**Kick-off: six-axis MIG welding robot**

Our dealers sell cells to job shops that weld brackets, frames and furniture in small batches. They need a six-axis MIG welding robot arm on its own pedestal, complete with wire feeder and torch. We plan 400 a year. It is a middle-priced machine: cost matters, but a stopped cell costs the customer more.

**Performance**
- 6 kg payload at 1.5 m reach. The load may put 10 N m across the wrist and 5 N m about the tool axis.
- It also carries its wire feeder, up to 10 kg, near enough to the torch for steady feeding.
- At least 180°/s on the three main axes and 350°/s on the wrist axes.
- At least ±150° of swing at the base and ±180° of torch roll.
- Repeatability of ±0.1 mm.

**Surroundings**
- Spatter, grinding dust and splashes: IP54. ISO 10218-1 applies.
- Torch cables must not snag on fixtures or whip about, because programs are copied from cell to cell.

**It must fit**
- The robot's foot: four M16 bolts on a 260 mm square, as in our dealers' existing cells.
- Mounting face 400 to 500 mm above the floor; floor plate within 520 mm square.
- At most 250 kg complete.
- Our present cabinet: six 220 V servo drives, 24 V for brakes, and separate power and encoder cables.
- The 350 A air-cooled torch with shock sensor. Its cable is 24 mm thick, with a 4 mm sensor lead beside it, and may not be bent tighter than three diameters.

Wear parts and anything else that runs out must be changeable in the cell.

We machine, weld, paint and assemble in house. Local suppliers offer castings, forgings, sheet metal, extrusions, gears, heat treatment, grinding, moulded and printed plastics, rubber and circuit boards.

**Design reasoning**

## What the arm must hold

Gravity is worst with the arm stretched level. From estimated link masses, the shoulder (J2) must hold about 480 N m and the elbow (J3) about 130 N m, both still to be tested. An emergency stop at J2's peak torque also throws the arm's mass sideways, 825 mm above the floor. I allow 3.5 kN m of tilting there.

Links of 650 mm (lower arm) and 675 mm (forearm), with offsets of 140 mm at the shoulder and 210 mm at the elbow, give 140 + 650 + √(210² + 675²) = 1,497 mm to the wrist centre. The flange face lies 100 mm further out.

## A clear way for the torch cable

The cable decides most of the layout.

| Choice | Taken | Alternative | Why it loses |
|---|---|---|---|
| Torch cable | through forearm and tool flange | slung outside | a loose loop whips and snags |
| Feeder | behind the elbow | on the pedestal | a longer wire path, bent by J1 to J3 |
| J4 motor | under the forearm root, with a belt | on the J4 axis | it fills the bore that the cable needs |
| Wrist | one cheek | a fork | a second cheek, 72 to 84 mm off centre, stands where the cable swings back to the axis |
| J6 motor | in the forearm, driving through J5 | on the wrist | more weight at full reach, and a motor near the arc |
| J2 | 1.8 kW, no balancer | 1.2 kW | 4.0 × 121 × 0.8 = 387 N m, under the 480 needed |

The cable runs through a 31 mm way in a fixed liner at J4. It leaves by an open bay and bows past the forearm's nose into the hollow J6 axis. The bow is the slack for J5. J4 (±155°) and J6 (±205°) together twist the cable by one turn at most, over more than a metre.

## Six drives

J1 to J3 have cycloidal reducers, which carry the links on their own bearings. J4 to J6 have hollow strain wave reducers with crossed roller bearings. Rated output is motor torque × ratio × estimated efficiency, or the reducer's own rating if that is lower.

| Axis | Needed, N m | Rated / peak, N m | Motor speed at axis speed |
|---|---|---|---|
| J1 | acceleration only | 368 / 1,106 | 3,840 rpm at 200°/s |
| J2 | 480 | 580 / 1,742 | 4,030 at 200°/s |
| J3 | 130 | 240 / 722 | 4,620 at 220°/s |
| J4 | about 15 | 43 / 108 | 5,850 at 430°/s |
| J5 | about 12 | 17 / 39 | 5,950 at 420°/s |
| J6 | 5, plus cable drag | 12 / 25 | 5,910 at 630°/s |

The J1 and J2 motors run to 4,500 rpm, the others to 6,000. A 400 W motor at J3 would give 1.27 × 126 × 0.8 = 128 N m, so J3 gets 750 W. The stretched arm has roughly 58 kg m² about J1, so J1 reaches 200°/s in about 3.49 × 58 / 1,106 = 0.18 s, rotor inertia not counted.

The J1 motor stands beside its axis and drives the reducer's centre gear, 22 to 78 teeth. That leaves the middle free for a 44 mm cable tube. The gears' 0.08 mm of play gives 0.08 / 78 / 32.5 × 1,497 = 0.05 mm at the wrist centre.

## Where the structure works hardest

- **Pedestal:** tilted over a corner, a 200 × 8 mm square tube has a section modulus of about 269 cm³, so 3.5 kN m gives 13 MPa. Stiffness sets its size.
- **Cheek:** it is 12 mm thick and 112 mm high beyond the nose, less two M4 holes. With the forearm rolled on its side, payload and wrist bend it by about 23 N m: 23,000 / 2,500 = 9 MPa.
- **Feeder bracket:** 100 N acts 185 mm behind the elbow's pad on a section of 82 × 6 mm: 18,500 / 492 = 38 MPa.

The bearings' moment ratings must be confirmed with the reducers' suppliers.

## Stops that can be renewed

J1 has a bolted steel block with a rubber on its tongue. In a full-speed crash the tongue bends and the block is replaced. Polyurethane buffers on the lower arm serve J2 and J3. J4 has a plain steel stop. Every motor has a brake.

## Materials and processes at 400 a year

Sand casting suits hollow links at this volume; die-casting tools would be hard to pay back. It asks for 1° of draft, rounded joins and cores that can be supported.

| Pieces | Material | Process |
|---|---|---|
| Base, turret | ductile iron | sand cast, milled |
| Lower arm, elbow housing, forearm, belt case, wrist body | aluminium A356-T6 | sand cast, milled |
| Floor plate, gussets, top plate, column | S235 | laser or saw, welded; top ground afterwards |
| Feeder and bundle brackets | S235 | laser, bent |
| Closing plate, motor plates | S235 | laser, zinc-plated |
| Connector plate, battery lid, flat covers | aluminium 5052-H32 | laser |
| Rear cover, wrist cap | aluminium 6061-T6 | milled from plate |
| J1 pinion | 16MnCr5 | hobbed, case-hardened |
| Stop block, stop sleeves, cable tube, J6 guide tube | C45 | milled or turned; J6 tube hardened, ground |
| J4 guide tube | aluminium 6061-T6 | turned, hard anodised |
| Cross shaft, tool flange | 42CrMo4 | turned, milled |
| Torch mount | phenolic laminate | turned, drilled |
| Harness hood, J4 liner | PA12 | powder sintered |
| Gaskets, stop rubber | NBR; foam under the hood | laser |
| Battery board | FR4 | board supplier |

Iron serves low down, where no joint has to lift it. From the lower arm outward the castings are aluminium. The laminate mount insulates the torch: no screw or pin reaches through it.

Motors, reducers, belts, pulleys, bevel gears, seals, connectors, feeder and torch are bought.

## Leads without joints in the arm

Motor leads run unbroken from the base to the motors. Their contact modules, 37 mm across corners, pass the cable tube's 41 mm bush one by one and clip into two sockets of different sizes, so the plugs can't be swapped. A hood on the turret grips the harness, so J1's twist is spread over nearly half a metre. A 32 mm conduit then runs inside the lower arm. At J4 the wrist leads have their own channel in the liner, apart from the torch cable. The welding bundle is clipped along the outside of the lower arm.

## Assembly and service

Wrist, forearm and elbow are built on the bench. The turret goes onto the base, then the lower arm and the upper arm. The tested harness is drawn in last, before the covers close. Diamond pins clock J1 to J5, and paired holes across each joint set the encoders' zero. The wrist motors' plugs lie behind one cover, and the battery behind an outside lid.

## Check against the brief

- **Payload:** static motor torque suffices on estimated masses; to be tested.
- **Reach:** met at the flange, 1,589 mm with the welding bundle fitted, since J3 then can't stretch the arm fully; the wrist centre is 11 mm short of 1.5 m. If the buyer measures there, which is still to be asked, the lower arm must grow by 12 mm.
- **Wrist moments:** rated torque suffices, 17 N m at J5 and 12 at J6. The bearings' ratings are to be confirmed and cable drag is to be tested.
- **Feeder, 10 kg:** met statically, at 38 of S235's 235 MPa with the forearm level and little more when it tilts; emergency stops are to be worked out. Steady feeding is to be tested.
- **Speeds:** the gearing allows at least 200°/s and 420°/s. All six motors then run above their rated 3,000 rpm, so torque at speed is to be worked out from their curves, then tested. J5 and J6 run within 2% of their motors' limit, and J6's motor reaches 5,994 of its 6,000 rpm when J5 moves at full speed too.
- **Swing and roll:** met by the bare arm, ±170° and ±205° against ±150° and ±180°. J1's swing with the welding bundle fitted is to be tested.
- **Repeatability, IP54, cable bend, whip and snagging:** to be tested. The torch cable's bow, the wire conduit's loop behind the elbow and the outer cable loops at J2 and J3 hang free; their sweep must first be checked against fixtures.
- **ISO 10218-1:** to be assessed. J5 and J6 have no hard stops; the controller alone limits them. Adjustable J1 stops, for which the standard wants provision, aren't in the model yet.
- **Foot and pedestal:** met; 260 mm square, face at 445 mm (400 to 500), floor plate 466 mm (at most 520).
- **Mass:** about 227 kg of the 250 allowed, estimated; to be weighed.
- **Cabinet and torch:** 220 V motors, 24 V brakes and two separate cables match. Whether the present drives give J2's 7 A, 21 A at peak, and read the encoders must be asked. The torch cable and its lead need 24 + 4 = 28 mm; their narrowest way is 31 mm.
- **Service in the cell:** met for the battery and the J1 stop, held by four and two outside screws; changing the belts, buffers, seals, grease, feed rolls and torch cable in the cell is to be tested.
- **Cost:** not costed.

Two more points stay open. With the welding bundle fitted, J3 must be held to 60° upward instead of 150°, or the feeder would catch the bundle. Only the controller does so; before release the bundle needs another path, or J3 a hard stop there. And the elbow, forearm and lower arm castings have heavy spots that need chills in the mould.

design.py (build123d, millimetres) builds the pieces and their assembly, and ends with product, the parts list, where each made piece names the folder of its shop programs. Its other words: bodies: what moves as one, the first standing still; joins: how the copies of a body hold; joints: a tree, each at 0 in the pose drawn; couples: gears, screws, belts and cables; cables: drawn only; order: each copy with the way it comes from, and how far; show: about six seconds of the product at work; stands: false if it is held, hung or bolted down; mounted: what a wall, door or bench holds; yearly: how many are made in a year; spec: the ratings, loads, sizes and flows of such a product; drives: what moves each axis; tools: tool points with their payload. Part 1 of 5:

FILE: design.py
"""Six-axis through-arm MIG welding robot, 6 kg at 1.5 m, on its pedestal, with wire feeder and torch.

Each link has a frame of its own. Base and turret: z up from the mounting face, x ahead. Lower arm: x from J2 to J3,
y to the rear, z outward. Elbow and forearm: x along the forearm from J3, z up. Wrist: origin at the wrist centre,
the torch along -z. The lower arm and the wrist's cheek lie on the -y side.
"""

import functools
import math
from bisect import bisect
from collections import namedtuple
from itertools import accumulate

from build123d import *


# ================================================================ Axes
PEDESTAL_H = 445
SHOULDER_X, SHOULDER_Z = 140, 380  # J2 from J1 and from the mounting face
ARM_L = 650  # J2 to J3
ELBOW_RISE = 210  # J3 to the forearm's axis
FOREARM_L = 675  # J3 to the wrist centre
# From upright (lower arm vertical, forearm level, flange ahead); J2, J3 and J5 count forward and down.
POSE = {"J1": 8, "J2": -61, "J3": 72.5, "J4": 0, "J5": 66.5, "J6": 0}
LIMITS = {"J1": (-170, 170), "J2": (-90, 155), "J3": (-150, 85), "J4": (-155, 155), "J5": (-105, 130), "J6": (-205, 205)}
# J6 is held to what the torch cable bears: with J4 it twists by one turn at most, over more than a metre.
# These are the bare arm's limits. Behind J3 = -60 the feeder swings past the lower arm and would take the welding bundle with it,
# so the controller's soft limit is set there when the bundle is fitted.
OVERRUN = 1.5  # degrees from a limit to its hard stop
DRAFT, BLEND, SMALL_BLEND = 1, 5, 3  # of all sand castings: degrees, and radii where forms meet
SLOPE = math.tan(math.radians(DRAFT))

# ================================================================ Standard parts
PITCH = {3: 0.5, 4: 0.7, 5: 0.8, 6: 1, 8: 1.25, 10: 1.5, 12: 1.75, 16: 2, 32: 1.5}
TAP_DRILL = {3: 2.5, 4: 3.3, 5: 4.2, 6: 5, 8: 6.8, 10: 8.5, 12: 10.2, 16: 14, 32: 30.5}
CLEARANCE = {3: 3.4, 4: 4.5, 5: 5.5, 6: 6.6, 8: 9, 10: 11, 12: 14, 16: 18}
CAP_HEAD = {3: (5.5, 2.5), 4: (7, 3), 5: (8.5, 4), 6: (10, 5), 8: (13, 6), 10: (16, 8), 16: (24, 14)}  # ISO 4762: head, key
BUTTON_HEAD = {3: (5.7, 1.65, 2), 4: (7.6, 2.2, 2.5)}  # ISO 7380: head, height, key
WASHER = {5: (5.3, 10, 1), 8: (8.4, 16, 1.6), 10: (10.5, 20, 2), 12: (13, 24, 2.5), 16: (17, 30, 3)}  # ISO 7089: bore, outside, thickness
END_WASHER = {4: (4.3, 12, 1), 5: (5.3, 20, 4), 6: (6.4, 25, 5)}
CORD, GROOVE_W, GROOVE_H = 2, 2.7, 1.55  # O-rings and their face grooves
LEAD_IN = 0.5
DOWEL_PRESS, DOWEL_SLIP, REAMING_STOCK, DRILL_POINT = 0.02, 0.01, 0.2, 118
DIAMOND_UNDER, DIAMOND_LAND, DIAMOND_WAIST = 0.02, 0.2, 0.7  # a diamond pin's head: under its shank; its lands and its waist, as shares of d


# ================================================================ Places and patterns
def polar(r, angle, centre=(0, 0)):
    return centre[0] + r * math.cos(math.radians(angle)), centre[1] + r * math.sin(math.radians(angle))


def bearing_to(start, end):
    return math.degrees(math.atan2(end[1] - start[1], end[0] - start[0]))


def circle_of(d, count, start=0, centre=(0, 0)):
    return [polar(d / 2, start + k * 360 / count, centre) for k in range(count)]


def corners(w, h, centre=(0, 0)):
    return [(centre[0] + a * w / 2, centre[1] + b * h / 2) for a, b in ((1, 1), (-1, 1), (-1, -1), (1, -1))]


def facing(way, level=0, point=(0, 0)):
    """A working plane that looks along an axis, as "-Y"; level is its place on that axis, point its other two coordinates."""
    origin = list(point)
    origin.insert("XYZ".index(way[1]), level)
    normal = [int(way[0] + "1") * (name == way[1]) for name in "XYZ"]
    return Plane(tuple(origin), x_dir={"+X": (0, 1, 0), "-X": (0, -1, 0), "+Y": (-1, 0, 0)}.get(way, (1, 0, 0)), z_dir=tuple(normal))


class Holes(namedtuple("Holes", "spots d depth kind drilled", defaults=("drill", 0))):
    """Like holes. A spot's z points out of the mouth.
    kind: drill and ream (through), dowel (reamed, blind), sink (flat bottom) or tap; drilled: depth of a thread's core hole."""

    @property
    def core(self):
        return TAP_DRILL[self.d] if self.kind == "tap" else round(self.d - REAMING_STOCK, 1) if self.kind in ("ream", "dowel") else self.d

    def seen_from(self, plane):
        return self._replace(spots=[plane.location.inverse() * spot for spot in self.spots])

    def placed_on(self, plane):
        return self._replace(spots=[plane.location * spot for spot in self.spots])

    def reversed(self):
        """The same through holes, from their other end."""
        return self._replace(spots=[spot * Pos(0, 0, -self.depth) * Rot(180, 0, 0) for spot in self.spots])


def holes(way, level, points, d, depth, kind="drill", drilled=0):
    if kind == "tap" and not drilled:
        drilled = depth + math.ceil(2 * PITCH[d])
    return Holes([facing(way, level, p).location for p in points], d, depth, kind, drilled)


def zero_mark(point, way):
    """One of a pair of reamed holes across a joint; a two-pin gauge drops into both when the axis stands at its zero."""
    return Holes([Plane(point, z_dir=way).location], 4, 4, "dowel")


class Dowel(namedtuple("Dowel", "link way level point d length out turn", defaults=(0,))):
    """A dowel in a link's frame: it is pressed into a joint face at level, and stands out along way, into a slip hole of the mate.
    turn: of a diamond pin, so that its relieved sides look toward the joint's axis and away from it."""

    def seat(self, kind="dowel"):
        return holes(self.way, self.level, [self.point], self.d - DOWEL_PRESS, self.length - self.out + (kind == "dowel"), kind)

    def slip(self):
        return holes("+-"[self.way[0] == "+"] + self.way[1], self.level, [self.point], self.d + DOWEL_SLIP, self.out + 1, "dowel")

    def place(self):
        return facing(self.way, self.level, self.point).offset(self.out - self.length).location * Rot(0, 0, self.turn)


class Screws(namedtuple("Screws", "link way level points d length grip standard", defaults=("ISO4762",))):
    """Like screws in a link's frame: their heads look along way and bear at level; they clamp a thickness grip."""

    def under(self, depth):
        return self.level - int(self.way[0] + "1") * depth

    def spots(self, depth=0):
        return [facing(self.way, self.under(depth), p).location for p in self.points]

    def clear(self, d=0):
        return holes(self.way, self.level, self.points, d or CLEARANCE[self.d], self.grip)

    def sunk(self, depth):
        return holes(self.way, self.under(-depth), self.points, math.ceil(CAP_HEAD[self.d][0] + 0.5), depth, "sink")

    def tapped(self, through=0):
        depth = through or math.ceil(self.length - self.grip + 1.5 * PITCH[self.d])
        return holes(self.way, self.under(self.grip), self.points, self.d, depth, "tap", through)


# ================================================================ Bought drive units
# AC servo motors, 220 V class, rated at 3000 rpm; frame 110 runs to 4500 rpm, the others to 6000. Each has a shaft seal, a 24 V spring brake
# and a multi-turn absolute encoder; frames 80 and 110 have an O-ring groove in the flange. Origin in the flange's face, shaft along +z.
Motor = namedtuple("Motor", "name torque frame spigot spigot_h pcd screw flange stator brake cap cap_w shaft shaft_l key end_screw plug grams")
MOTOR_110 = Motor("1.2 kW, frame 110", 4.0, 110, 95, 5, 130, 8, 12, 150, 58, 55, 76, 19, 55, 6, 6, (26, 46), (4000, 1500, 1100, 600))
MOTOR_110_LONG = Motor("1.8 kW, frame 110", 6.0, 110, 95, 5, 130, 8, 12, 180, 58, 55, 76, 19, 55, 6, 6, (26, 46), (5200, 2000, 1100, 600))
MOTOR_80 = Motor("750 W, frame 80", 2.39, 80, 70, 3, 90, 5, 8, 97, 42, 38, 56, 19, 35, 6, 5, (20, 44), (1800, 750, 550, 200))
MOTOR_60 = Motor("400 W, frame 60", 1.27, 60, 50, 3, 70, 5, 10, 80, 34, 30, 68, 14, 30, 5, 5, (12, 15), (950, 350, 280, 120))
MOTOR_40 = Motor("100 W, frame 40", 0.32, 40, 30, 2.5, 46, 4, 8, 52, 30, 24, 40, 8, 25, 3, 0, (9, 4), (330, 110, 110, 50))
MOTOR_40_LONG = Motor("150 W, frame 40", 0.48, 40, 30, 2.5, 46, 4, 8, 64, 30, 24, 40, 8, 25, 3, 0, (9, 4), (410, 140, 110, 50))
TAPPED_FLANGES = (MOTOR_60, MOTOR_40, MOTOR_40_LONG)
SHAFT_SHOULDER = 2  # beyond the spigot

# Cycloidal reducers. Origin in the seat of the case's flange, output along +z.
Cycloid = namedtuple("Cycloid", "name ratio od flange pcd pilot pilot_l body_l out out_z bore grams")
J1_REDUCER = Cycloid("hollow cycloidal reducer, size 50C, 32.5 to 1, 490 N m", 32.5, 222, 24, 204, 182, 10, 61, 150, 69, 54, (5200, 7000, 240, 1900))
J2_REDUCER = Cycloid("cycloidal reducer, size 80E, 121 to 1, 784 N m", 121, 222, 22, 204, 182, 30, 30, 160, 37, 34, (4600, 7200, 255, 380))
J3_REDUCER = Cycloid("cycloidal reducer, size 42N, 126 to 1, 412 N m", 126, 159, 14, 147, 130, 36, 20, 110, 27, 32, (1400, 4100, 180, 360))
MAIN_BEARING, LIP_SEAL_W, CARRIER_PILOT = (6, 11), 5, 4  # the bearing's section and width; depth of the recess that centres a carrier
CARRIER_RING = 26  # a carrier's O-ring is this much wider than its bore, and lies inside the screws

# Strain wave reducers with a crossed roller bearing. Origin in the seat of the housing's flange, output along +z.
Wave = namedtuple("Wave", "name ratio od flange pilot pilot_l body_l out out_z shaft ends bore grams")
J4_REDUCER = Wave("large-bore strain wave reducer, size 32, 50 to 1, 43 N m", 50, 142, 9, 112, 5, 44, 100, 50, 66, (-4, 66), 50, (1150, 700, 450))
J5_REDUCER = Wave("flat hollow strain wave reducer, size 20, 50 to 1, 17 N m", 50, 92, 7, 70, 6, 20, 62, 25, 34, (0.2, 39), 18, (370, 210, 130))
J6_REDUCER = Wave("large-bore strain wave reducer, size 25, 30 to 1, 15 N m", 30, 128, 8, 90, 36, 10, 80, 12, 58, (-44, 4), 46, (720, 330, 250))
WAVE_PILOT, J6_PILOT = 3, (59, 7.5)  # depth of the recess that centres an output; the recess in the J6 output

# Toothed belts, round-tooth 3 mm, 9 wide: teeth of the motor's pulley, of the driven pulley and of the belt.
# Only the motor's pulley has flanges, so that the slack belt slides onto the driven one.
BELTS = {"J4": (50, 80, 156), "J5": (24, 40, 128), "J6": (24, 30, 123)}
BELT_PITCH, BELT_W, BELT_BACK, BELT_LAND = 3, 9, 0.8, 0.38
BELT_TOOTH = [(-1.05, 0), (-0.5, 1.1), (0.5, 1.1), (1.05, 0)]
PULLEY_GROOVE = [(-1.1, 0), (-0.7, 1.28), (0.7, 1.28), (1.1, 0)]
PULLEY_W, PULLEY_RIM = 12, 1
INPUT_PILOT = 1.5  # depth of the rim that centres a pulley or gear on a reducer's input
BEVEL_MODULE, BEVEL_TEETH, BEVEL_FACE, BEVEL_SPIRAL, BEVEL_BACKLASH = 2, (26, 39), 10, 35, 0.04
BEVEL_PCD, BEVEL_SHIM = 51.5, (10, 16, 0.5)  # the shim is picked at assembly to set the mesh
CROSS_BEARING = (12, 21, 5)  # 6801, clearance C3
GEAR_BEARING = (60, 78, 10)  # 6812
GEAR_JOURNAL_PRESS, GEAR_SEAT_PLAY = 0.01, 0.02  # it is tight on the J1 centre gear (k5), and slides into its seat in the turret (G7)
TUBE_SEAL, RIM_SEAL = (50, 72, 8), (J1_REDUCER.od, 245, 10)
J4_SEAL, CROSS_SEAL, J6_SEAL = (48, 58, 4), (14, 20, 3), (45, 52, 4)


def pitch_r(teeth):
    return teeth * BELT_PITCH / (2 * math.pi)


def centres(axis):
    """Distance between a belt's two pulleys."""
    small, large, teeth = BELTS[axis]
    b = teeth * BELT_PITCH - math.pi * (pitch_r(small) + pitch_r(large))
    return (b + math.sqrt(b * b - 8 * (pitch_r(large) - pitch_r(small)) ** 2)) / 4


# ================================================================ Pedestal
FLOOR_W, FLOOR_T, FLOOR_R, ANCHOR_SQUARE, ANCHOR_L = 466, 12, 20, 420, 32
COLUMN_W, COLUMN_WALL, COLUMN_R = 200, 8, 16
TOP_W, TOP_T, TOP_CORNER, VENT_D = 316, 19.5, 22, 60  # the top is ground flat from a plate of 20
GUSSET_W, GUSSET_H, GUSSET_T, GUSSET_TOE = 114, 190, 10, 6
COLUMN_L = PEDESTAL_H - FLOOR_T - TOP_T
ANCHORS = corners(ANCHOR_SQUARE, ANCHOR_SQUARE) + circle_of(ANCHOR_SQUARE, 4)

# ================================================================ Base
BOLT_SQUARE = 260  # four holes of 18 for M16, two pin holes 12 H7
FOOT, FOOT_T, FOOT_CORNER, FOOT_SEAT = 158, 26, 30, 21
RELIEF_HALF, RELIEF_H = 86, 7  # the underside stands clear between the feet
DRUM_R, SKIRT_R, BASE_H, BASE_WALL = 140, 160, 151, 8
BASE_WAIST, FLANK_BLEND = [(86, 5), (97, 60, 40), (146, 136), (146, 170)], 24  # half width over height
BOX_REAR, BOX_HALF = -225, 97
BOX_SIDE = [(BOX_REAR - 6, 28), (-168, 28, 6), (-156, 12), (0, 12), (0, 150), (-135, 150, 60), (BOX_REAR - 6, 140)]
BASE_FLOOR = 19
BOX_ROOM = [(BOX_REAR - 10, 44), (-164, 44, 8), (-146, BASE_FLOOR, 8), (0, BASE_FLOOR), (0, 66), (-100, 66), (-100, 126), (-150, 138, 8),
            (BOX_REAR - 10, 126)]
BOX_ROOM_HALF, CASE_ROOM_D, RIM_Z = 79, 230, 126
SHELF_Z = (66, 82)  # carries the J1 reducer
HATCH = (196, 138)  # opening in the underside
STOP_FACE, STOP_PAD = 147, (26, 120)  # pad for the J1 stop: half width, lower edge
# The J1 stop: its rubber takes the drive's torque; at full speed the tongue bends and takes the blow, and the block is then renewed.
STOP_BLOCK, STOP_TONGUE = (22, 48, 122, 146), (14, 178)  # thickness, width, from and to; width and top of the tongue
STOP_RUBBER, STOP_RUBBER_GRIP = (28, 30, 15), 0.4  # depth, width and height; how much smaller its opening is than the tongue
STOP_SCREWS_AT, SHEAR_SLEEVE = [(-14, 133), (14, 133)], (13, 8.4, 14)  # a spring pin round each screw takes the shear
DRAIN_Z, DRAIN_BOSS, DRAIN_RELIEF, DRAIN_RISER = 74, (22, 120), (72, 2), (8, 32)  # the J1 grease's way out under the carrier
JACKING_HOLES = [(-102, -140), (102, -140)]  # M10, to lift the base off its pins
EYES = [(x, y) for y in (-140, 140) for x in (-52, 34)]
EYE_RING, EYE_COLLAR, EYE_SHANK, EYE_TURN = (54, 30), (30, 10), 20.5, 35  # DIN 580 M12
PINS, PIN_D, PIN_L = [(-102, 140), (102, 140)], 12, 28
PIN_SLOT = (1, 16)  # the second pin's hole is drawn out toward the first, so that the two don't fight: by how much and how deep
CLOSING_PLATE = (228, 166, 2)
GASKET_T, GASKET_GAP = 1.5, 1.2  # sheet, and as squeezed
PLATE_SIZE, PLATE_Z, PLATE_T = (190, 108), 85, 10
# Heavy-duty connectors of two sizes, so that neither plug enters the other's socket: flange, its holes, cut-out, hood and number of contact modules.
Connector = namedtuple("Connector", "name at flange holes cut hood modules")
POWER_SOCKET = Connector("size 10B with locking levers, three modules of 17 poles, 10 A 250 V", (-59, PLATE_Z), (43, 93), (32, 83), (35, 65), (43, 73, 44), 3)
ENCODER_SOCKET = Connector("size 6B with locking levers, two modules of 25 poles, 4 A 50 V", (5, PLATE_Z), (43, 80), (32, 70), (35, 52), (43, 60, 44), 2)
SOCKETS = (POWER_SOCKET, ENCODER_SOCKET)
# Each lead is crimped to its module and tested on the bench. A module is 37 across corners, passes the cable tube, and clips into its socket's frame.
MODULE, MODULE_PLAY = (34.2, 14.6, 34), 0.1
SOCKET_FLANGE_T, SOCKET_H, HOOD_GLAND = 4, 24, (28, 14)
BOARD_AT, BOARD_SIZE, BOARD_HOLES, BOARD_T = (53, PLATE_Z), (70, 38), (62, 30), 1.6
STANDOFF_L, STANDOFF_STUD = 8, 4
BOARD_CORNER, BOARD_PLUGS = 2, (22, -20)  # along the board: from the cell, and to the encoders
BATTERY_LID, BATTERY_HATCH = (48, 98, 5), (20, 76, 3)  # before the board: width, height and corner radius
HOLDER, CELL = (18, 56, 13), (14.5, 50.5)
EARTH_LUG = (10, 1.5, 12)  # outside, thickness with its serrated washer, and length
LANES = {"J1 power": (-3, 14, 9), "J1 encoder": (6, 15, 6), "J2 power": (-13, 7, 9), "J2 encoder": (13, 8, 6), "arm power": (-6, -9, 13),
         "arm encoders": (8, -8, 9)}  # x, y, d in the tube
TUBE_D, TUBE_BORE, TUBE_COLLAR, TUBE_TOP = TUBE_SEAL[0], 44, (80, 4), 234
TUBE_RING, TUBE_RING_Z = TUBE_D - 3, 75  # the O-ring that seals the tube in the shelf
BUSH_WALL, BUSH_RIM, BUSH_L, GROMMET_SQUEEZE = 1.5, 2, 10, 0.8

# ================================================================ Turret
TURRET_Z = 153
TURRET_DISC = [(0, TURRET_Z - 6), (DRUM_R, TURRET_Z - 6), (DRUM_R, 200, 22), (0, 222)]
RING_R, RING_NEAR, RING_FAR = 123, 85, 18
NECK_ROWS = [(192, 20, 131, -110, 40, 3, 3), (206, 28, 128, -96, 28, 3.5, 3.5), (220, 34, 138, -86, 20, 5, 4.5), (236, 38, 178, -82, 16, 6, 6),
             (262, 40, 204, -81, 16, 7, 7), (300, 38, 226, -81, 16, 7, 7), (350, 24, 232, -81, 16, 7, 7)]  # height, rear, front, near, far, squareness
RING_PAD = (44, 76, 510)  # width, reach to the near side, top
DECK_X, DECK_Y, DECK_Z, DECK_UNDER = (-62, 80), (-62, 160), 232, 194
DECK_CAST = DECK_Z + 5
BRACKET_SEAT, MOTOR_SEAT_Y = (-32, -4), 40  # the deck is cut down behind and short of these for the bracket, and beyond this for the motor
GEAR_ROOM_D, GEAR_ROOM_Z, TUBE_WAY_D = 168, 188, 56
DISC_GROOVE, DOG_WEB = (114, 131, 186), 30  # in the underside: radii and top
RING_GROOVE, RING_RIB = (86, 113, -22), 18  # in the ring's far side: radii and floor
NECK_ROOM = [(50, 202, 8), (112, 202, 8), (122, 228, 8), (156, 243, 4), (156, 256, 4), (112, 259), (82, 272), (50, 300, 5)], (-66, 4)
NECK_WINDOW = [(54, 243, 6), (118, 243, 6), (118, 257, 6), (82, 270), (54, 292, 5)]
J1_MODULE, J1_TEETH, J1_BACKLASH, J1_MOTOR_WAY = 2, (22, 78), 0.04, 80
WHEEL_Z, PINION_ROOM = (168, 184), (58, 162)
J1_MOTOR_AT = polar(J1_MODULE * sum(J1_TEETH) / 2, J1_MOTOR_WAY)
PINION_L, PINION_FACE, PINION_HUB = 58, 18, 32  # its teeth stand 1 beyond the wheel's on each side
PINION_RECESS = (26, 9)  # for the end washer
SHOULDER = (SHOULDER_X, SHOULDER_Z)
CORE_STOCK = 3.5
J2_SEAT, J2_ROOM = -63, (160, -24)
J1_DOG_END, J1_DOG_BLADE, J1_DOG_ROOT = -172, (9, 163), (22, 182, 202)  # half width and lower edge; half width, from and to
# A cast dog on the lower arm carries a polyurethane buffer on each side: the joint, radius and angles of the buffers' faces,
# their width, height and thickness, and the height of their middle in the arm.
Dog = namedtuple("Dog", "centre r faces buffer z")
J2_DOG = Dog((0, 0), 134, (-22, 46), (44, 24, 36), 102)
J3_DOG = Dog((ARM_L, 0), 97, (160, 208), (24, 24, 24), 104)
BUFFER_GRIP = 7  # under the head of a buffer's screw
LUG_RADII, LUG_T, LUG_NEAR = (114, 156), 28, 114  # the turret's two lugs that the J2 buffers meet
J2_LUGS = [(90 - limit + face + side * OVERRUN, side) for limit, face, side in zip(LIMITS["J2"], J2_DOG.faces[::-1], (1, -1))]
HOOD_D, HOOD_TOP, HOOD_EAR, HOOD_FLOOR = 66, 290, 14, DECK_CAST + 6  # the hood that grips the harness over the cable tube
HOOD_SCREWS_AT = [polar(39, 270), polar(39, 125)]
HOOD_GASKET_T, HOOD_GASKET_GAP, HOOD_RIM = 3, 2, 2.5  # foam, as squeezed, and the rim that keeps it in
BRACKET_T, BRACKET_BEND = 6, 6
BUNDLE_BRACKET = [(-140, -20, 8), (-36, -20, 6), (-36, -60, 6), (-50, -74), (-50, -92), (-108, -92), (-108, -74), (-140, -62, 8)]
BRACKET_TAB, TAB_CORNER, TURRET_GLAND = (-108, -50, 286), 8, (-79, 263)  # the upright tab: sides and top
TAB_SLOT = 15  # lets the leads drop into the gland's hole
# The harness runs unbroken through its conduit, which has a swivel gland with a lock nut at each end.
CONDUIT_D, GLAND_BODY, GLAND_NECK, GLAND_HEXAGON = 32, (44, 34), (40, 10), (42, 7)  # diameter or flats, and height over the panel
GLAND_THREAD, GLAND_STUB, GLAND_HOLE, GLAND_BORE, GLAND_GRIP, GLAND_RING, GLAND_NUT = 32, 13, 32.5, 26, 18, 34, (36, 5)
GLAND_LANES = {"arm power": -5, "arm encoders": 7.5}  # in the seal that shuts the conduit on the turret and grips these leads
CONDUIT_SEAL_SQUEEZE = 2  # on its diameter
GLAND_ROW = (-9, -3.8, 2.4, 9)  # where the leads lie across the elbow's gland
BUNDLE_D, CLIP_W, CLIP_T, CLIP_EAR = 34, 18, 2, 28
TIE_D = 4

# ================================================================ Lower arm
ARM_MID, ARM_WALL, ARM_INSIDE = 136, 7, 117
ARM_ROWS = [(0, -88, 88, ARM_INSIDE, 218, 3, 4), (120, -68, 90, ARM_INSIDE, 222, 2.8, 4), (300, -40, 92, ARM_INSIDE, 220, 2.6, 4),
            (480, -40, 84, ARM_INSIDE, 218, 2.6, 4), (590, -54, 72, ARM_INSIDE, 218, 2.8, 4), (ARM_L, -64, 66, ARM_INSIDE, 216, 3, 4)]
LOWER_HUB, UPPER_HUB = (92, 96, 81, 118), (70, 111, 59, 131)  # radius, joint face, radius and floor of the mouth
LOWER_MOUTH = [(-104, 120), (30, 176, 300), (176, 232), (176, 260), (-104, 260)]  # the slant that opens each end
MOUTH_LIP, MOUTH_LIP_Z = [(60, -42), (118, -40, 30), (147, -16, 24), (147, 38, 24), (118, 62, 30), (60, 64)], 194  # blunts the wall where the slant runs out
HUB_RELIEF = (44, 9)  # clears the input gear and lets the grease pass
UPPER_MOUTH = [(ARM_L + 84, 176), (ARM_L + 84, 260), (ARM_L - 100, 260), (ARM_L - 100, 228)]
DOG_PAD = 8  # the wall is this much thicker behind a dog
CLIP_BOSSES, CLIP_BOSS_R, CLIP_BOSS_Z = [(198, 4), (545, 6)], 12, 226
# Under each boss a rubber-lined clamp holds the conduit, so that the loops at J2 and J3 keep their lengths.
CLAMP_SEAT, CLAMP_D, CLAMP_W, CLAMP_NUT, CLAMP_EARS = CLIP_BOSS_Z - 20, 40, 20, (13, 8), (56, 8)
CLAMP_DROP = CLAMP_NUT[1] + CLAMP_D / 2

# ================================================================ Elbow
BARREL_R, BARREL_ROOM_R, ELBOW_REAR, ELBOW_FRONT = 88, 80, -26, 96
ELBOW_NEAR, ELBOW_FAR, ELBOW_UNDER = 88, 84, 43
J3_RING_R, J3_RING_FAR, J3_MOTOR_Y, J3_ROOM = 90, 5, 2, (108, -14)
J3_MOTOR_PAD = (88, 85.5, 10, (0, -1.25))  # cut into the ring's far side
FEEDER_PAD = (-80, 97)  # rear end and top
ELBOW_WEB = [(0, 0), (72, -54), (ELBOW_FRONT + 3, ELBOW_UNDER + 4, 30), (ELBOW_FRONT + 3, FEEDER_PAD[1] + 3), (FEEDER_PAD[0], FEEDER_PAD[1] + 3),
             (FEEDER_PAD[0], 30)]
SLEEVE, SLEEVE_SPIGOT, SLEEVE_SINK = (26, 25), (18, 12), 10.5  # the stops of J3 and J4: steel sleeves, let into the housing
SLEEVE_GAP = OVERRUN + math.degrees(math.asin(SLEEVE[0] / 2 / J3_DOG.r))
J3_STOPS = [polar(J3_DOG.r, limit - 270 + face + side * SLEEVE_GAP) for limit, face, side in zip(LIMITS["J3"], J3_DOG.faces, (-1, 1))]
TOP_PAD_HALF, TOP_PAD_Z, ELBOW_PAD_X, FOREARM_PAD_X = 20, 96, (0, 30), (100, 128)
J4_WALL, J4_AXIS, J4_WAY_D, REAR_OPENING_R, REAR_LIP = (38, 50), (0, ELBOW_RISE), 70, 65, 16
J4_MOTOR_Y = 44
J4_MOTOR_AT = (J4_MOTOR_Y, ELBOW_RISE - math.sqrt(centres("J4") ** 2 - J4_MOTOR_Y ** 2))
# The J4 motor's spigot slides in a milled slot: this far toward the axis, to hang the belt on, and this far away from it, to tension it.
# Its screws move in wide holes, which thick washers bridge.
J4_TRAVEL, J4_SPIGOT_SLOT, J4_MOTOR_WAY_D = (2, 1.5), (MOTOR_60.spigot + 0.2, 4), 42
J4_SCREW_HOLE, J4_WASHER = MOTOR_60.screw + sum(J4_TRAVEL), (5.3, 13, 2)
TUNNEL, TUNNEL_CORNERS, J4_BELT_X, J4_STOP_AT = (66, 68), (9, 6), 19, (-3, 107)  # its corners before and behind the motor's wall
TUNNEL_MOUTH_D, DRIVER_NOTCH = 54, 14  # in the rear lip: they pass the motor's pulley and its screws, and leave metal for the cover's
BELT_WAY = [(-48, 196), (-22, 118, 10), (14, 80), (70, 96), (70, 144, 10), (50, 226)]
REAR_WAY = [(-48, 196), (-22, 118, 6), (20, 118), (20, 92), (68, 92), (68, 144, 10), (50, 226)]  # its mouth, under the rear cover
CORNER_ROOM, CORNER_WALL = [(35, 124, 4), (76, 124, 5), (76, 159, 4)], 8  # cores out the corner between barrel, tunnel and far wall
HARNESS_ROOM = [(2, 120), (32, 120), (52, 82), (77, 74), (77, 168), (2, 168)], (-79, -14)
HARNESS_WINDOW = [(14, 128, 5), (38, 128, 5), (56, 92, 5), (76, 92, 5), (76, 160, 5), (14, 160, 5)]
SIDE_COVER, SIDE_COVER_T = [(-12, 176, 8), (-12, 118, 6), (30, 118, 10), (59, 67, 8), (92, 67, 8), (92, 176, 12)], 4
ELBOW_GLAND = (58, 142)
NUT_ROOM = (46, 7)  # in the window's rim, for the gland's nut
REAR_COVER_T = 4
REAR_COVER_R, REAR_COVER_LOBE = 79, [(-42, 113, 6), (6, 113, 6), (6, 44, 6), (83, 44, 6), (83, 160, 60)]  # draws off over the feeder's bracket
REAR_PILOT, REAR_PILOT_CHORD, REAR_PILOT_PLAY = (134, 4), 160, 0.06  # centres the cover, and with it the seal, on the J4 tube
REAR_LEADS, LEAD_HOLE_D = [(-2, 137), (50, 134)], 32  # the leads to the wrist, and to the J3 and J4 motors; their plugs pass these holes
LEAD_LANES, WRIST_LEADS, ELBOW_LEADS = corners(11, 11), (5, 5, 5, 5), (5, 5, 7, 6)  # in a grommet, and the leads' diameters
J4_TUBE, J4_TUBE_ENDS, TUBE_PRESS = (J4_SEAL[0], 44), (-36, 123), 0.05  # pressed into the forearm's root
# The liner stands still in the turning tube: outside and mouths; ends; its flange; and its cup round the tube's end, outside and inside.
LINER, LINER_ENDS, LINER_FLANGE, LINER_CUP = (43, 40), (-45, 133), (80, 4), (58, 52)
LINER_WAY, LINER_SLIT = (31, 3.5), 4.5  # for the torch cable: diameter, and height over the axis; the wrist leads are pushed down through the slit
LINER_CHANNEL, LINER_LANES = (16.5, 6), (241.5, 260.5, 279.5, 298.5)  # for the wrist leads: radius and width, and their angles
LINER_GUIDE = 24  # way and channel are this long at each end, and a plain tube lies between
FEEDER_X, FEEDER_Y, FEEDER_Z, FEEDER_WALL = (-357, -172), (-100, 52), (111, 276), 3
FEEDER_DOOR = [(-10, 290), (-10, 240), (28, 240), (40, 218), (40, 100), (60, 100), (60, 290)]
FEEDER_BRACKET = [(-31, -84, 6), (-31, -2, 6), (-100, -2, 20), (-135, 34), (-325, 34), (-325, -88), (-125, -88), (-115, -84)]
FEEDER_SKIRT, SKIRT_FLAT = (-325, -135, 28, 36), 80  # flanges: ends, and depth at each end

# ================================================================ Forearm
FOREARM_ROOT, FOREARM_NOSE, FOREARM_WALL, ROOT_WALL = 97, 563, 5, 17
FOREARM_ROWS = [(FOREARM_ROOT - 6, -BARREL_R, BARREL_R, -BARREL_R, BARREL_R, 2, 2), (212, -BARREL_R, BARREL_R, -BARREL_R, BARREL_R, 2, 2),
                (272, -98, 80, -79, 66, 3.2, 3), (465, -108, 58, -73, 62, 4, 3.5), (FOREARM_NOSE + 6, -108, 56, -60, 60, 4.5, 4.5)]
CHEEK_Y, CHEEK_REAR, CHEEK_R = (-84, -72), 466, 70
FOREARM_SIDE = [(206, -92), (238, -86), (CHEEK_REAR - 1, -96)]  # the flat side, seen from above
# The long cover lies flush in the flat side. Its outer face: from the rear end, with z outward.
SIDE_SLANT = bearing_to(*FOREARM_SIDE[1:])
FLAT_SIDE = Plane((*FOREARM_SIDE[1], 0), x_dir=polar(1, SIDE_SLANT), z_dir=polar(1, SIDE_SLANT - 90)).offset(-0.5)
LONG_COVER, LONG_COVER_T = [(1, -38, 6), (24, -54, 40), (226, -57, 3), (226, 51, 3), (24, 48, 40), (1, 37, 6)], 2
LONG_COVER_SCREWS_AT = [(8, 33), (8, -33)] + [(u, z) for u in (71, 134, 197) for z in (44, -50)]
SIDE_WINDOWS = [(80, 56, 12, (u, 0)) for u in (62, 162)]  # a hand reaches the leads by them
SIDE_WALL, ROOT_WAY_D, ROOT_BOSS = 8, 38, (62, 127)  # the boss holds the J4 guide tube: diameter and end
CABLE_BAY = (385, 41)  # from here on the far side is set back and open, and the torch cable leaves by it
BULKHEAD_X, BULKHEAD_LEADS = 456, (-6, 0)  # shuts the wrist motors' room off from the cable bay
DRAIN_AT, DRAIN_LEAN, DRAIN_D = (435, -75, -70), 18, 5  # of the cable bay
SIDE_PAD, SIDE_PAD_HOLES = (170, 224, 24), [(179, 6), (179, 17)]  # rear end, front end and top
TOP_HATCH, TOP_HATCH_AT, TOP_HATCH_Z, TOP_COVER_T = (104, 84), (398, -18), 65, 2
WRIST_CENTRE = (FOREARM_L, 0)
WRIST_MOTOR_Z, WRIST_BELT_Y = {"J5": -22, "J6": 22}, {"J5": -89, "J6": -102}
WRIST_MOTOR_AT = {axis: (FOREARM_L - math.sqrt(centres(axis) ** 2 - z ** 2), z) for axis, z in WRIST_MOTOR_Z.items()}
MOTOR_WINDOW, J5_WAY_D = ((505, 556), 44), 37
# The wrist motors are plugged in through a window in the far side: its cover, the window, their place, and the milled face of its pad.
SERVICE_COVER, SERVICE_WINDOW, SERVICE_AT, SERVICE_Y, SERVICE_COVER_T = (90, 94, 5), (68, 72, 8), (503, 0), 47, 3
SERVICE_SCREWS_AT = corners(79, 83) + circle_of(79, 2) + circle_of(83, 2, 90)
MOTOR_PLATE, MOTOR_PLATE_SLOTS, SLOT_PLAY = (80, 42, 3), 34, 6
# The belt case's outlines: rear end, half height, neck, radius of the nose; origin at the wrist centre, z outward from the cheek.
CASE_RIM, CASE_CROWN = (CHEEK_REAR + 0.5 - FOREARM_L, 56, -108, CHEEK_R), (-160, 43, -96, 61)
CASE_ROOM, CASE_ROOM_TOP = (-188, 47, -106, 61), (-158, 39, -96, 55)
CASE_SKIRT, CASE_H, CASE_WALL, CASE_WINDOW_D, POST_R = 12, 36, 4, 60, 7
CAP_OUTLINE, CAP_T, CAP_BOSS, CAP_BOSS_AT = (-92, 34, -86, 58), 4, (28, 10), (24, 0)
CAP_PLUG_L = 6  # closes a blind M8 thread in the boss, which takes a cable clip
CAP_SCREW_R, CAP_SCREW_WAYS, CAP_CHAMFER = 50, (0, 100, -100), 2

# ================================================================ Wrist
WRIST_DISC = [(0, 22), (35, 24, 6), (69, 44, 10), (69, 76), (0, 76)]  # radius over distance toward the cheek
WRIST_BARREL = [(0, -11), (52, -13, 10), (66, -80), (66, -84), (0, -84)]
WRIST_RIM, J5_SEAT, J6_SEAT, FLANGE_ROOM_D = 71, 50, 78, 96
PINION_POCKET, BEVEL_ROOM = (60, 28), (86, 18)  # diameter, and floor from the wrist centre
BEVEL_PINION, BEVEL_WHEEL = (31, 34.5, 43), (25, 34)  # faces from the wrist centre: front, screw seat, back
GREASE_BOSS, GREASE_BOSS_AT = (18, 61), (24, -31)  # one before and one behind the barrel: diameter and end
CROSS_SHAFT = [(9.98, 34.8, 44), (12.005, 44, 49), (CROSS_SEAL[0], 49, 84), (12.005, 84, 88.8), (9.98, 88.8, 113.7)]  # bearing seats k5
SHAFT_CHAMFER, CROSS_SPACER = 0.3, (10, 14, 13)
CROSS_KEY, CROSS_KEY_AT, CROSS_KEY_SEAT = (3, 3, 8), (39.3, 107.7), 1.8  # DIN 6885 A
J6_TUBE, J6_TUBE_TOP, J6_TUBE_SINK = (J6_SEAL[0], 39), 10, 5  # pressed this far into the tool flange
SEAL_LEAD_IN = (1.7, 4.7)  # on a tube's end, for the seal's lip (DIN 3760)
FLANGE_D, FLANGE_T, FLANGE_PCD, FLANGE_RECESS, FLANGE_BORE = 78, 10, 67, (48, 3), 40
FLANGE_SPIGOT, FLANGE_RING, FLANGE_RING_Z = (J6_PILOT[0] - 0.04, 7), J6_PILOT[0] - 3, -4  # centres the flange in the J6 output; its O-ring
J6_FACE = J6_SEAT + J6_REDUCER.out_z
TOOL_FACE = J6_FACE + FLANGE_T
MOUNT_D, MOUNT_L, MOUNT_BORE = 80, 44, 38
GUARD_SCREW, GUARD_SCREW_WAYS, GUARD_SCREW_Z = (3, 6), (42, 78), 19  # in blind threads in the mount's side, which take a spatter guard
SENSOR_RING = 6
SENSOR = [(39, 0), (38, 30, 4), (33, 36), (32, 52, 3), (25, 64), (21, 74), (20, 102, 4)]  # radius over length, below its ring
NECK_D, NECK_NUT, NECK_STRAIGHT, NECK_BEND, NECK_ANGLE, NECK_END = 17, (21, 18), 90, 120, 35, 18
NOZZLE, NOZZLE_BORE = (18, 15, 62), 13

# ================================================================ Screwed joints
# Cap screws are of grade 12.9, and all screws are set with medium thread locker.
J1_SEAT = TURRET_Z - J1_REDUCER.out_z
PLATE_IN, COVER_OUT = BOX_REAR - GASKET_GAP, ELBOW_REAR - REAR_COVER_T
PLATE_OUT, SOCKET_BACK = PLATE_IN - PLATE_T, PLATE_IN + 7
SOCKET_SEAT, CLOSING_Z = PLATE_OUT - GASKET_GAP, RELIEF_H - GASKET_GAP - CLOSING_PLATE[2]
BRACKET_TOP, FEEDER_FLOOR = DECK_Z + BRACKET_T, FEEDER_PAD[1] + BRACKET_T
SLEEVE_HEAD = SLEEVE[1] - SLEEVE_SINK
SLEEVE_GRIP = SLEEVE_HEAD + SLEEVE_SPIGOT[1]
PINION_END = DECK_Z - MOTOR_110.spigot_h - SHAFT_SHOULDER - PINION_L
J2_FACE, J3_FACE = J2_REDUCER.out_z - J2_SEAT, J3_REDUCER.out_z + ELBOW_NEAR
MOTOR_PLATE_OUT = CHEEK_Y[0] - MOTOR_PLATE[2]
SCREWS = {
    "Base bolt": Screws("frame", "+Z", FOOT_SEAT + 3, corners(BOLT_SQUARE, BOLT_SQUARE), 16, 40, FOOT_SEAT + 3),
    "J1 carrier screw": Screws("frame", "-Z", SHELF_Z[0], circle_of(116, 8, 22.5), 10, 35, J1_SEAT - SHELF_Z[0]),
    "Cable tube screw": Screws("frame", "-Z", SHELF_Z[0] - TUBE_COLLAR[1], circle_of(68, 4, 45), 4, 12, TUBE_COLLAR[1]),
    "Closing plate screw": Screws("frame", "-Z", CLOSING_Z, corners(212, 100) + [(0, 76), (0, -76)], 4, 8, RELIEF_H - CLOSING_Z, "ISO7380"),
    "Stop block screw": Screws("frame", "+X", STOP_FACE + STOP_BLOCK[0] - 6, STOP_SCREWS_AT, 8, 35, STOP_BLOCK[0] - 6 + SHEAR_SLEEVE[2] / 2),
    "Connector plate screw": Screws("frame", "-X", PLATE_OUT, corners(174, 64, (0, PLATE_Z)) + [(18, PLATE_Z + 48), (18, PLATE_Z - 48)], 5, 20,
                                    PLATE_T + GASKET_GAP),
    "Socket screw": Screws("frame", "-X", SOCKET_SEAT - SOCKET_FLANGE_T, [p for c in SOCKETS for p in corners(*c.holes, c.at)], 4, 10,
                           SOCKET_FLANGE_T + GASKET_GAP),
    "Board screw": Screws("frame", "+X", PLATE_IN + STANDOFF_L + BOARD_T, corners(*BOARD_HOLES[::-1], BOARD_AT), 3, 6, BOARD_T, "ISO7380"),
    "Battery screw": Screws("frame", "+X", SOCKET_SEAT + 3, circle_of(66, 2, 90, BOARD_AT), 3, 8, 3, "ISO7380"),
    "Battery lid screw": Screws("frame", "-X", SOCKET_SEAT - PLATE_T, corners(36, 86, BOARD_AT), 4, 16, PLATE_T + GASKET_GAP),
    "Earth screw": Screws("frame", "-Z", SHELF_Z[0] - EARTH_LUG[1], [(0, -55)], 5, 10, EARTH_LUG[1]),
    "J1 case screw": Screws("turret", "-Z", TURRET_Z - J1_REDUCER.flange, circle_of(J1_REDUCER.pcd, 8, J1_MOTOR_WAY + 22.5), 8, 40, J1_REDUCER.flange),
    "J1 motor screw": Screws("turret", "+Z", DECK_Z + MOTOR_110.flange, circle_of(MOTOR_110.pcd, 4, 45, J1_MOTOR_AT), 8, 25, MOTOR_110.flange),
    "J1 pinion screw": Screws("turret", "-Z", PINION_END + PINION_RECESS[1] - END_WASHER[6][2], [J1_MOTOR_AT], 6, 16, END_WASHER[6][2] + 1),
    "Hood screw": Screws("turret", "+Z", HOOD_FLOOR, HOOD_SCREWS_AT, 5, 16, 6 + LEAD_IN),
    "J2 case screw": Screws("turret", "-Y", J2_SEAT - J2_REDUCER.flange, circle_of(J2_REDUCER.pcd, 16, 11.25, SHOULDER), 8, 35, J2_REDUCER.flange),
    "J2 motor screw": Screws("turret", "+Y", MOTOR_110_LONG.flange, circle_of(MOTOR_110_LONG.pcd, 4, 45, SHOULDER), 8, 25, MOTOR_110_LONG.flange),
    "J2 gear screw": Screws("turret", "-Y", -88, [SHOULDER], 6, 45, 88 - MOTOR_110_LONG.shaft_l),
    "Bundle bracket screw": Screws("turret", "+Z", BRACKET_TOP, [(-48, -30), (-48, -50)], 6, 16, BRACKET_T),
    "Turret clip screw": Screws("turret", "+Z", BRACKET_TOP + 2 * CLIP_T, [(-98, -34)], 6, 10, 2 * CLIP_T),
    "J2 arm screw": Screws("lower arm", "+Z", LOWER_HUB[3] + WASHER[10][2], [polar(64, group + k) for group in (60, 180, 300) for k in (-30, -10, 10, 30)], 10,
                           35, LOWER_HUB[3] + WASHER[10][2] - J2_FACE),
    "J3 arm screw": Screws("lower arm", "+Z", UPPER_HUB[3] + WASHER[8][2], circle_of(84, 9, 20, (ARM_L, 0)), 8, 30, UPPER_HUB[3] + WASHER[8][2] - J3_FACE),
    "Arm clip screw": Screws("lower arm", "+Z", CLIP_BOSS_Z + 2 * CLIP_T, CLIP_BOSSES, 6, 30, CLIP_BOSS_Z + 2 * CLIP_T - CLAMP_SEAT),
    "J3 case screw": Screws("elbow", "-Y", -ELBOW_NEAR - J3_REDUCER.flange, circle_of(J3_REDUCER.pcd, 12, 15), 6, 25, J3_REDUCER.flange),
    "J3 motor screw": Screws("elbow", "+Y", J3_MOTOR_Y + MOTOR_80.flange, circle_of(MOTOR_80.pcd, 4, 45), 5, 16, MOTOR_80.flange),
    "J3 gear screw": Screws("elbow", "-Y", -72, [(0, 0)], 5, 50, 72 + J3_MOTOR_Y - MOTOR_80.shaft_l),
    "J3 stop screw": Screws("elbow", "-Y", -ELBOW_NEAR - SLEEVE_HEAD, J3_STOPS, 10, 45, SLEEVE_GRIP),
    "J4 stop screw": Screws("elbow", "+X", ELBOW_FRONT + SLEEVE_HEAD, [J4_STOP_AT], 10, 45, SLEEVE_GRIP),
    "J4 output screw": Screws("elbow", "-X", J4_WALL[0], circle_of(88, 8, 22.5, J4_AXIS), 5, 16, J4_WALL[1] - J4_WALL[0] - WAVE_PILOT),

    "J4 motor screw": Screws("elbow", "-X", J4_WALL[0] - J4_WASHER[2], circle_of(MOTOR_60.pcd, 4, 45, J4_MOTOR_AT), 5, 25,
                             J4_WALL[1] - J4_WALL[0] + J4_WASHER[2]),
    "J4 pulley screw": Screws("elbow", "-X", J4_BELT_X, circle_of(58, 4, 45, J4_AXIS), 4, 20, PULLEY_W),
    "J4 motor end screw": Screws("elbow", "-X", J4_BELT_X - END_WASHER[5][2], [J4_MOTOR_AT], 5, 16, END_WASHER[5][2] + 1),
    "Rear cover screw": Screws("elbow", "-X", COVER_OUT, [polar(73, a, J4_AXIS) for a in (-18, 36, 90, 144, 198)]
                               + [(-34, 121), (77, 130), *circle_of(66, 4, 0, J4_MOTOR_AT)[::2], polar(32.5, 270, J4_MOTOR_AT)], 4, 10, REAR_COVER_T,
                               "ISO7380"),
    "Liner screw": Screws("elbow", "-X", COVER_OUT - LINER_FLANGE[1], circle_of(70, 4, 45, J4_AXIS), 4, 10, LINER_FLANGE[1], "ISO7380"),
    "Side cover screw": Screws("elbow", "-Y", -ELBOW_NEAR - SIDE_COVER_T, [(-5, 168), (40, 168), (85, 168), (85, 122), (85, 76), (-5, 126)], 4, 10,
                               SIDE_COVER_T, "ISO7380"),
    "Feeder bracket screw": Screws("elbow", "+Z", FEEDER_FLOOR, corners(26, 50, (-56, -43)), 8, 20, BRACKET_T),
    "Feeder screw": Screws("elbow", "-Z", FEEDER_PAD[1], corners(110, 84, (-250, -27)), 6, 12, BRACKET_T),
    "J4 housing screw": Screws("forearm", "-X", FOREARM_ROOT - J4_REDUCER.flange, circle_of(128, 8, 22.5), 5, 20, J4_REDUCER.flange),
    "J5 output screw": Screws("forearm", "-Y", CHEEK_Y[0], circle_of(51, 8, 22.5, WRIST_CENTRE), 4, 16, CHEEK_Y[1] - CHEEK_Y[0] - WAVE_PILOT),
    "J5 pulley screw": Screws("forearm", "-Y", WRIST_BELT_Y["J5"] - PULLEY_W + 4, circle_of(27, 4, 45, WRIST_CENTRE), 3, 12, PULLEY_W - 4),
    "Wrist motor screw": Screws("forearm", "-Y", MOTOR_PLATE_OUT, [p for at in WRIST_MOTOR_AT.values() for p in circle_of(MOTOR_40.pcd, 2, 45, at)], 4, 8,
                                MOTOR_PLATE[2], "ISO7380"),
    "Motor plate screw": Screws("forearm", "-Y", MOTOR_PLATE_OUT, [p for at in WRIST_MOTOR_AT.values() for p in circle_of(2 * MOTOR_PLATE_SLOTS, 2, 0, at)], 4,
                                10, MOTOR_PLATE[2], "ISO7380"),
    "Belt case screw": Screws("forearm", "-Y", CHEEK_Y[0] - 9, [(CHEEK_REAR + 9, z) for z in (-36, -14, 14, 36)], 4, 16, 9),
    "Cap screw": Screws("forearm", "-Y", CHEEK_Y[0] - CASE_H - CAP_T + 2, [polar(CAP_SCREW_R, a, WRIST_CENTRE) for a in CAP_SCREW_WAYS], 4, 45,
                        CASE_H + CAP_T - 2),
    "Short cap screw": Screws("forearm", "-Y", CHEEK_Y[0] - CASE_H - CAP_T + 2, [(FOREARM_L - 83, 0)], 4, 6, CAP_T - 2),
    "Top cover screw": Screws("forearm", "+Z", TOP_HATCH_Z + TOP_COVER_T, corners(TOP_HATCH[0] - 12, TOP_HATCH[1] - 12, TOP_HATCH_AT), 3, 8, TOP_COVER_T,
                              "ISO7380"),
    "Long cover screw": Screws("flat side", "+Z", 0, LONG_COVER_SCREWS_AT, 3, 6, LONG_COVER_T, "ISO7380"),
    "Service cover screw": Screws("forearm", "+Y", SERVICE_Y + GASKET_GAP + SERVICE_COVER_T, [(SERVICE_AT[0] + x, z) for x, z in SERVICE_SCREWS_AT], 3, 10,
                                  GASKET_GAP + SERVICE_COVER_T, "ISO7380"),
    "J5 housing screw": Screws("wrist", "-Y", -J5_SEAT - J5_REDUCER.flange, circle_of(82, 8, -45)[:7], 4, 16, J5_REDUCER.flange),  # none over the J6 seat
    "J6 housing screw": Screws("wrist", "-Z", -J6_SEAT - J6_REDUCER.flange, circle_of(114, 8, 22.5), 4, 16, J6_REDUCER.flange),
    "Bevel gear screw": Screws("wrist", "+Z", -BEVEL_WHEEL[0], circle_of(BEVEL_PCD, 6), 3, 16, BEVEL_WHEEL[1] - BEVEL_WHEEL[0]),
    "Bevel pinion screw": Screws("wrist", "+Y", -BEVEL_PINION[1] + 1, [(0, 0)], 4, 8, 1.3, "ISO7380"),
    "Cross pulley screw": Screws("wrist", "-Y", WRIST_BELT_Y["J6"] - PULLEY_W - 1, [(0, 0)], 4, 8, 1.3, "ISO7380"),
    "Tool flange screw": Screws("wrist", "-Z", -TOOL_FACE + 4.5, circle_of(FLANGE_PCD, 6), 4, 12, FLANGE_T - 4.5),
    "Torch mount screw": Screws("wrist", "-Z", -TOOL_FACE - MOUNT_L + 10, circle_of(FLANGE_PCD, 6, 30), 4, 40, MOUNT_L - 10),
    "Sensor screw": Screws("wrist", "-Z", -TOOL_FACE - MOUNT_L - SENSOR_RING, circle_of(FLANGE_PCD, 3, 60), 4, 20, SENSOR_RING),
}
BUFFER_SCREW = (5, 16)

# Each link is clocked to its reducer, and the torch to the flange. The reducers' pilots centre the links, so their dowels are diamond pins
DOWELS = {
    "J1 dowel": Dowel("frame", "+Z", J1_SEAT, (58, 0), 8, 20, 10),
    "J2 dowel": Dowel("lower arm", "-Z", J2_FACE, (64, 0), 10, 20, 10),
    "J3 dowel": Dowel("lower arm", "-Z", J3_FACE, (ARM_L + 42, 0), 6, 16, 8),
    "J4 dowel": Dowel("elbow", "+X", J4_WALL[1] - WAVE_PILOT, polar(44, 90, J4_AXIS), 5, 16, 7, 90),
    "J5 dowel": Dowel("forearm", "+Y", CHEEK_Y[1] - WAVE_PILOT, polar(25.5, 90, WRIST_CENTRE), 4, 16, 7, 90),
    "Flange pin": Dowel("wrist", "-Z", -TOOL_FACE, polar(FLANGE_PCD / 2, 15), 4, 20, 5),  # stands out on both sides of the flange
    "Sensor pin": Dowel("wrist", "-Z", -TOOL_FACE - MOUNT_L, polar(FLANGE_PCD / 2, 0), 4, 12, 4),
}
DIAMOND_PINS = [name for name in DOWELS if name.endswith("dowel")]

# Zero marks, to set the encoders by: on the link that carries the axis, and on the link that it moves. J5's meet with the torch straight down.
J6_MARK_WAY = -15
MARKS = {
    "J1": [zero_mark((0, DRUM_R, z), (0, 1, 0)) for z in (BASE_H - 8, TURRET_Z + 8)],
    "J2": [zero_mark((SHOULDER_X - RING_R, 10 - RING_NEAR, SHOULDER_Z), (-1, 0, 0)), zero_mark((0, LOWER_HUB[0] - 0.75, LOWER_HUB[1] + 10), (0, 1, 0))],
    "J3": [zero_mark((ARM_L, UPPER_HUB[0] - 0.75, UPPER_HUB[1] + 10), (0, 1, 0)), zero_mark((-J3_RING_R, 8 - ELBOW_NEAR, 0), (-1, 0, 0))],
    "J4": [zero_mark((ELBOW_FRONT - 8, -BARREL_R, ELBOW_RISE), (0, -1, 0)), zero_mark((FOREARM_ROOT + 8, -BARREL_R, 0), (0, -1, 0))],
    "J5": [zero_mark((FOREARM_L + CHEEK_R, sum(CHEEK_Y) / 2, 0), (1, 0, 0)), zero_mark((WRIST_DISC[3][0], 9 - WRIST_RIM, 0), (1, 0, 0))],
    "J6": [zero_mark((*polar(r, J6_MARK_WAY), z), (*polar(1, J6_MARK_WAY), 0)) for r, z in ((64.5, 6 - J6_SEAT), (FLANGE_D / 2, -J6_FACE - FLANGE_T / 2))],
}

# Grease ports, closed by M8 plugs with sealing tape: link, way, level, places and how deep they are drilled.
PORTS = {
    "J1 grease plug": ("turret", "+Z", DECK_CAST, [(-22, -50), (-54, 18)], DECK_CAST - GEAR_ROOM_Z),
    "J1 drain plug": ("frame", "+Y", DRAIN_BOSS[1], [(0, DRAIN_Z)], DRAIN_BOSS[1] - DRAIN_RISER[1]),
    "J2 grease plug": ("turret", "+Z", RING_PAD[2], [(SHOULDER_X, -28.5)], RING_PAD[2] - SHOULDER_Z - J2_ROOM[0] / 2 + 1),
    "J2 drain plug": ("lower arm", "+Z", LOWER_HUB[3], [(0, 0)], LOWER_HUB[3] - LOWER_HUB[1] - HUB_RELIEF[1]),
    "J3 drain plug": ("lower arm", "+Z", UPPER_HUB[3], [(ARM_L, 0)], UPPER_HUB[3] - UPPER_HUB[1] - HUB_RELIEF[1]),
    "J3 grease plug": ("elbow", "-X", FEEDER_PAD[0], [(-32, 47)], 66),
    "Wrist grease plug": ("wrist", "+X", GREASE_BOSS[1], [GREASE_BOSS_AT], 28),
    "Wrist drain plug": ("wrist", "-X", -GREASE_BOSS[1], [GREASE_BOSS_AT], 28),
}
PLUG_L = 8


def port(name):
    _, way, level, points, drilled = PORTS[name]
    return holes(way, level, points, 8, min(11, drilled), "tap", drilled)


def clear(name, d=0):
    return SCREWS[name].clear(d)


def tapped(name, through=0):
    return SCREWS[name].tapped(through)


# ================================================================ Shapes that the pieces are built from
def section(x, y0, y1, z0, z1, n, mid, slope):
    """The outline across X at x: y0 to y1 wide at height mid, z0 to z1 high. n (above, below): 2 an ellipse, 6 nearly square. Both halves lean in by slope."""
    y, half, edges = (y0 + y1) / 2, (y1 - y0) / 2, []
    for high, power in zip((z1 - mid, z0 - mid), n):
        lean = min(slope * abs(high), 0.6 * half)
        turns = [k * math.pi / 400 for k in range(401)]
        rise = [abs(math.sin(t)) ** (2 / power) if 0 < k < 400 else 0 for k, t in enumerate(turns)]
        fine = [Vector(x, y + (half - lean * r) * math.copysign(abs(math.cos(t)) ** (2 / power), math.cos(t)), mid + high * r) for t, r in zip(turns, rise)]
        run = [0, *accumulate((b - a).length for a, b in zip(fine, fine[1:]))]
        spots = [(bisect(run, s := run[-1] * k / 12) - 1, s) for k in range(1, 12)]
        points = [fine[0], *(fine[i] + (fine[i + 1] - fine[i]) * ((s - run[i]) / (run[i + 1] - run[i])) for i, s in spots), fine[-1]]
        ways = [Vector(0, -lean, way * high).normalized() * (run[-1] / 12) for way in (1, -1)]
        edges.append(Edge.make_spline(points, ways, parameters=list(range(13)), scale=False))
    return Wire(edges)


def even(rows, count):
    """Rows at even steps, on curves that pass through the given ones and never overshoot them."""
    steps = [b[0] - a[0] for a, b in zip(rows, rows[1:])]
    rates = [[(v - u) / h for u, v in zip(a, b)] for a, b, h in zip(rows, rows[1:], steps)]
    slopes = [rates[0], *([2 * p * q / (p + q) if p * q > 0 else 0 for p, q in zip(a, b)] for a, b in zip(rates, rates[1:])), rates[-1]]
    out = []
    for i in range(count):
        s, k = i * sum(steps) / (count - 1), 0
        while k < len(steps) - 1 and s > steps[k]:
            s, k = s - steps[k], k + 1
        t, h = s / steps[k], steps[k]
        out.append([(1 + 2 * t) * (1 - t) ** 2 * a + t * (1 - t) ** 2 * h * p + t * t * (3 - 2 * t) * b + t * t * (t - 1) * h * q
                    for a, b, p, q in zip(rows[k], rows[k + 1], slopes[k], slopes[k + 1])])
    return out


def flowing(rows, mid, wall=0, count=20):
    """A smooth solid along X through rows (x, y0, y1, z0, z1, n above, n below), widest at the parting, mid; with wall, the room inside it."""
    rows = [(x, y0 + wall, y1 - wall, z0 + wall, z1 - wall, *n) for x, y0, y1, z0, z1, *n in rows]
    return Solid.make_loft([section(*r[:5], r[5:], mid, math.tan(math.radians(1.5 * DRAFT))) for r in even(rows, count)])


def outline(points):
    """A polygon; a corner with a third number is rounded by it."""
    with BuildSketch(mode=Mode.PRIVATE) as sketch:
        with BuildLine():
            Polyline([p[:2] for p in points], close=True)
        make_face()
        for x, y, *r in points:
            if r and r[0]:
                fillet(sketch.vertices().sort_by_distance((x, y, 0))[0], r[0])
    face = sketch.sketch.face()
    return face if face.normal_at().Z > 0 else -face


def turned(profile, at=Plane.XY):
    """A solid of revolution about the plane's normal; profile: (radius, height), with a third number for a rounded corner."""
    with BuildPart(mode=Mode.PRIVATE) as part:
        revolve(Plane.XZ * outline(profile), Axis.Z)
    return at.location * part.part


def stepped(steps, at=Plane.XY):
    """Cylinders end to end along the plane's normal: (diameter, from, to)."""
    return turned([(0, steps[0][1]), *((d / 2, z) for d, *ends in steps for z in ends), (0, steps[-1][2])], at)


def prism(points, at, depth):
    with BuildPart(mode=Mode.PRIVATE) as part:
        extrude(at * outline(points), depth, dir=at.z_dir)
    return part.part


def block(xs, ys, zs):
    return Solid.make_box(xs[1] - xs[0], ys[1] - ys[0], zs[1] - zs[0], Plane((xs[0], ys[0], zs[0])))


def drafted(face, at, ahead, behind, edge=0):
    """A face drawn out to both sides of the parting plane with draft; edge rounds both ends."""
    halves = []
    for way, depth in ((face, ahead), (-face, behind)):
        with BuildPart(mode=Mode.PRIVATE) as half:
            extrude(way, depth, taper=DRAFT)
            if edge and depth > edge:
                fillet(half.faces().sort_by(Axis.Z)[-1 if way is face else 0].edges(), edge)
        halves.append(half.part)
    return at.location * (halves[0] + halves[1])


def ring(outside, bore, z0, z1, at=Plane.XY):
    return turned([(bore / 2, z0), (outside / 2, z0), (outside / 2, z1), (bore / 2, z1)], at)


def boss(d, length, at):
    """A round boss with draft that stands on a plane, with the diameter d at its end."""
    return turned([(0, 0), (d / 2 + 1.5 * SLOPE * length, 0), (d / 2, length, 2), (0, length)], at)


def flank(centre, angle, radii, ahead):
    """Two points at these radii along a ray from the centre, moved ahead, square to it."""
    return [polar(ahead, angle + 90, polar(r, angle, centre)) for r in radii]


def rounded(w, h, r, centre=(0, 0)):
    return [(*corner, r) for corner in corners(w, h, centre)]


def counterbores(steps, at):
    """The room that seats take out, one behind the other, each with a lead-in: (diameter, depth below the plane), widest first."""
    profile, top = [(0, 0)], 0
    for d, depth in steps:
        profile += [(d / 2 + LEAD_IN, -top), (d / 2, -top - LEAD_IN), (d / 2, -depth)]
        top = depth
    return turned(profile + [(0, -top)], at)
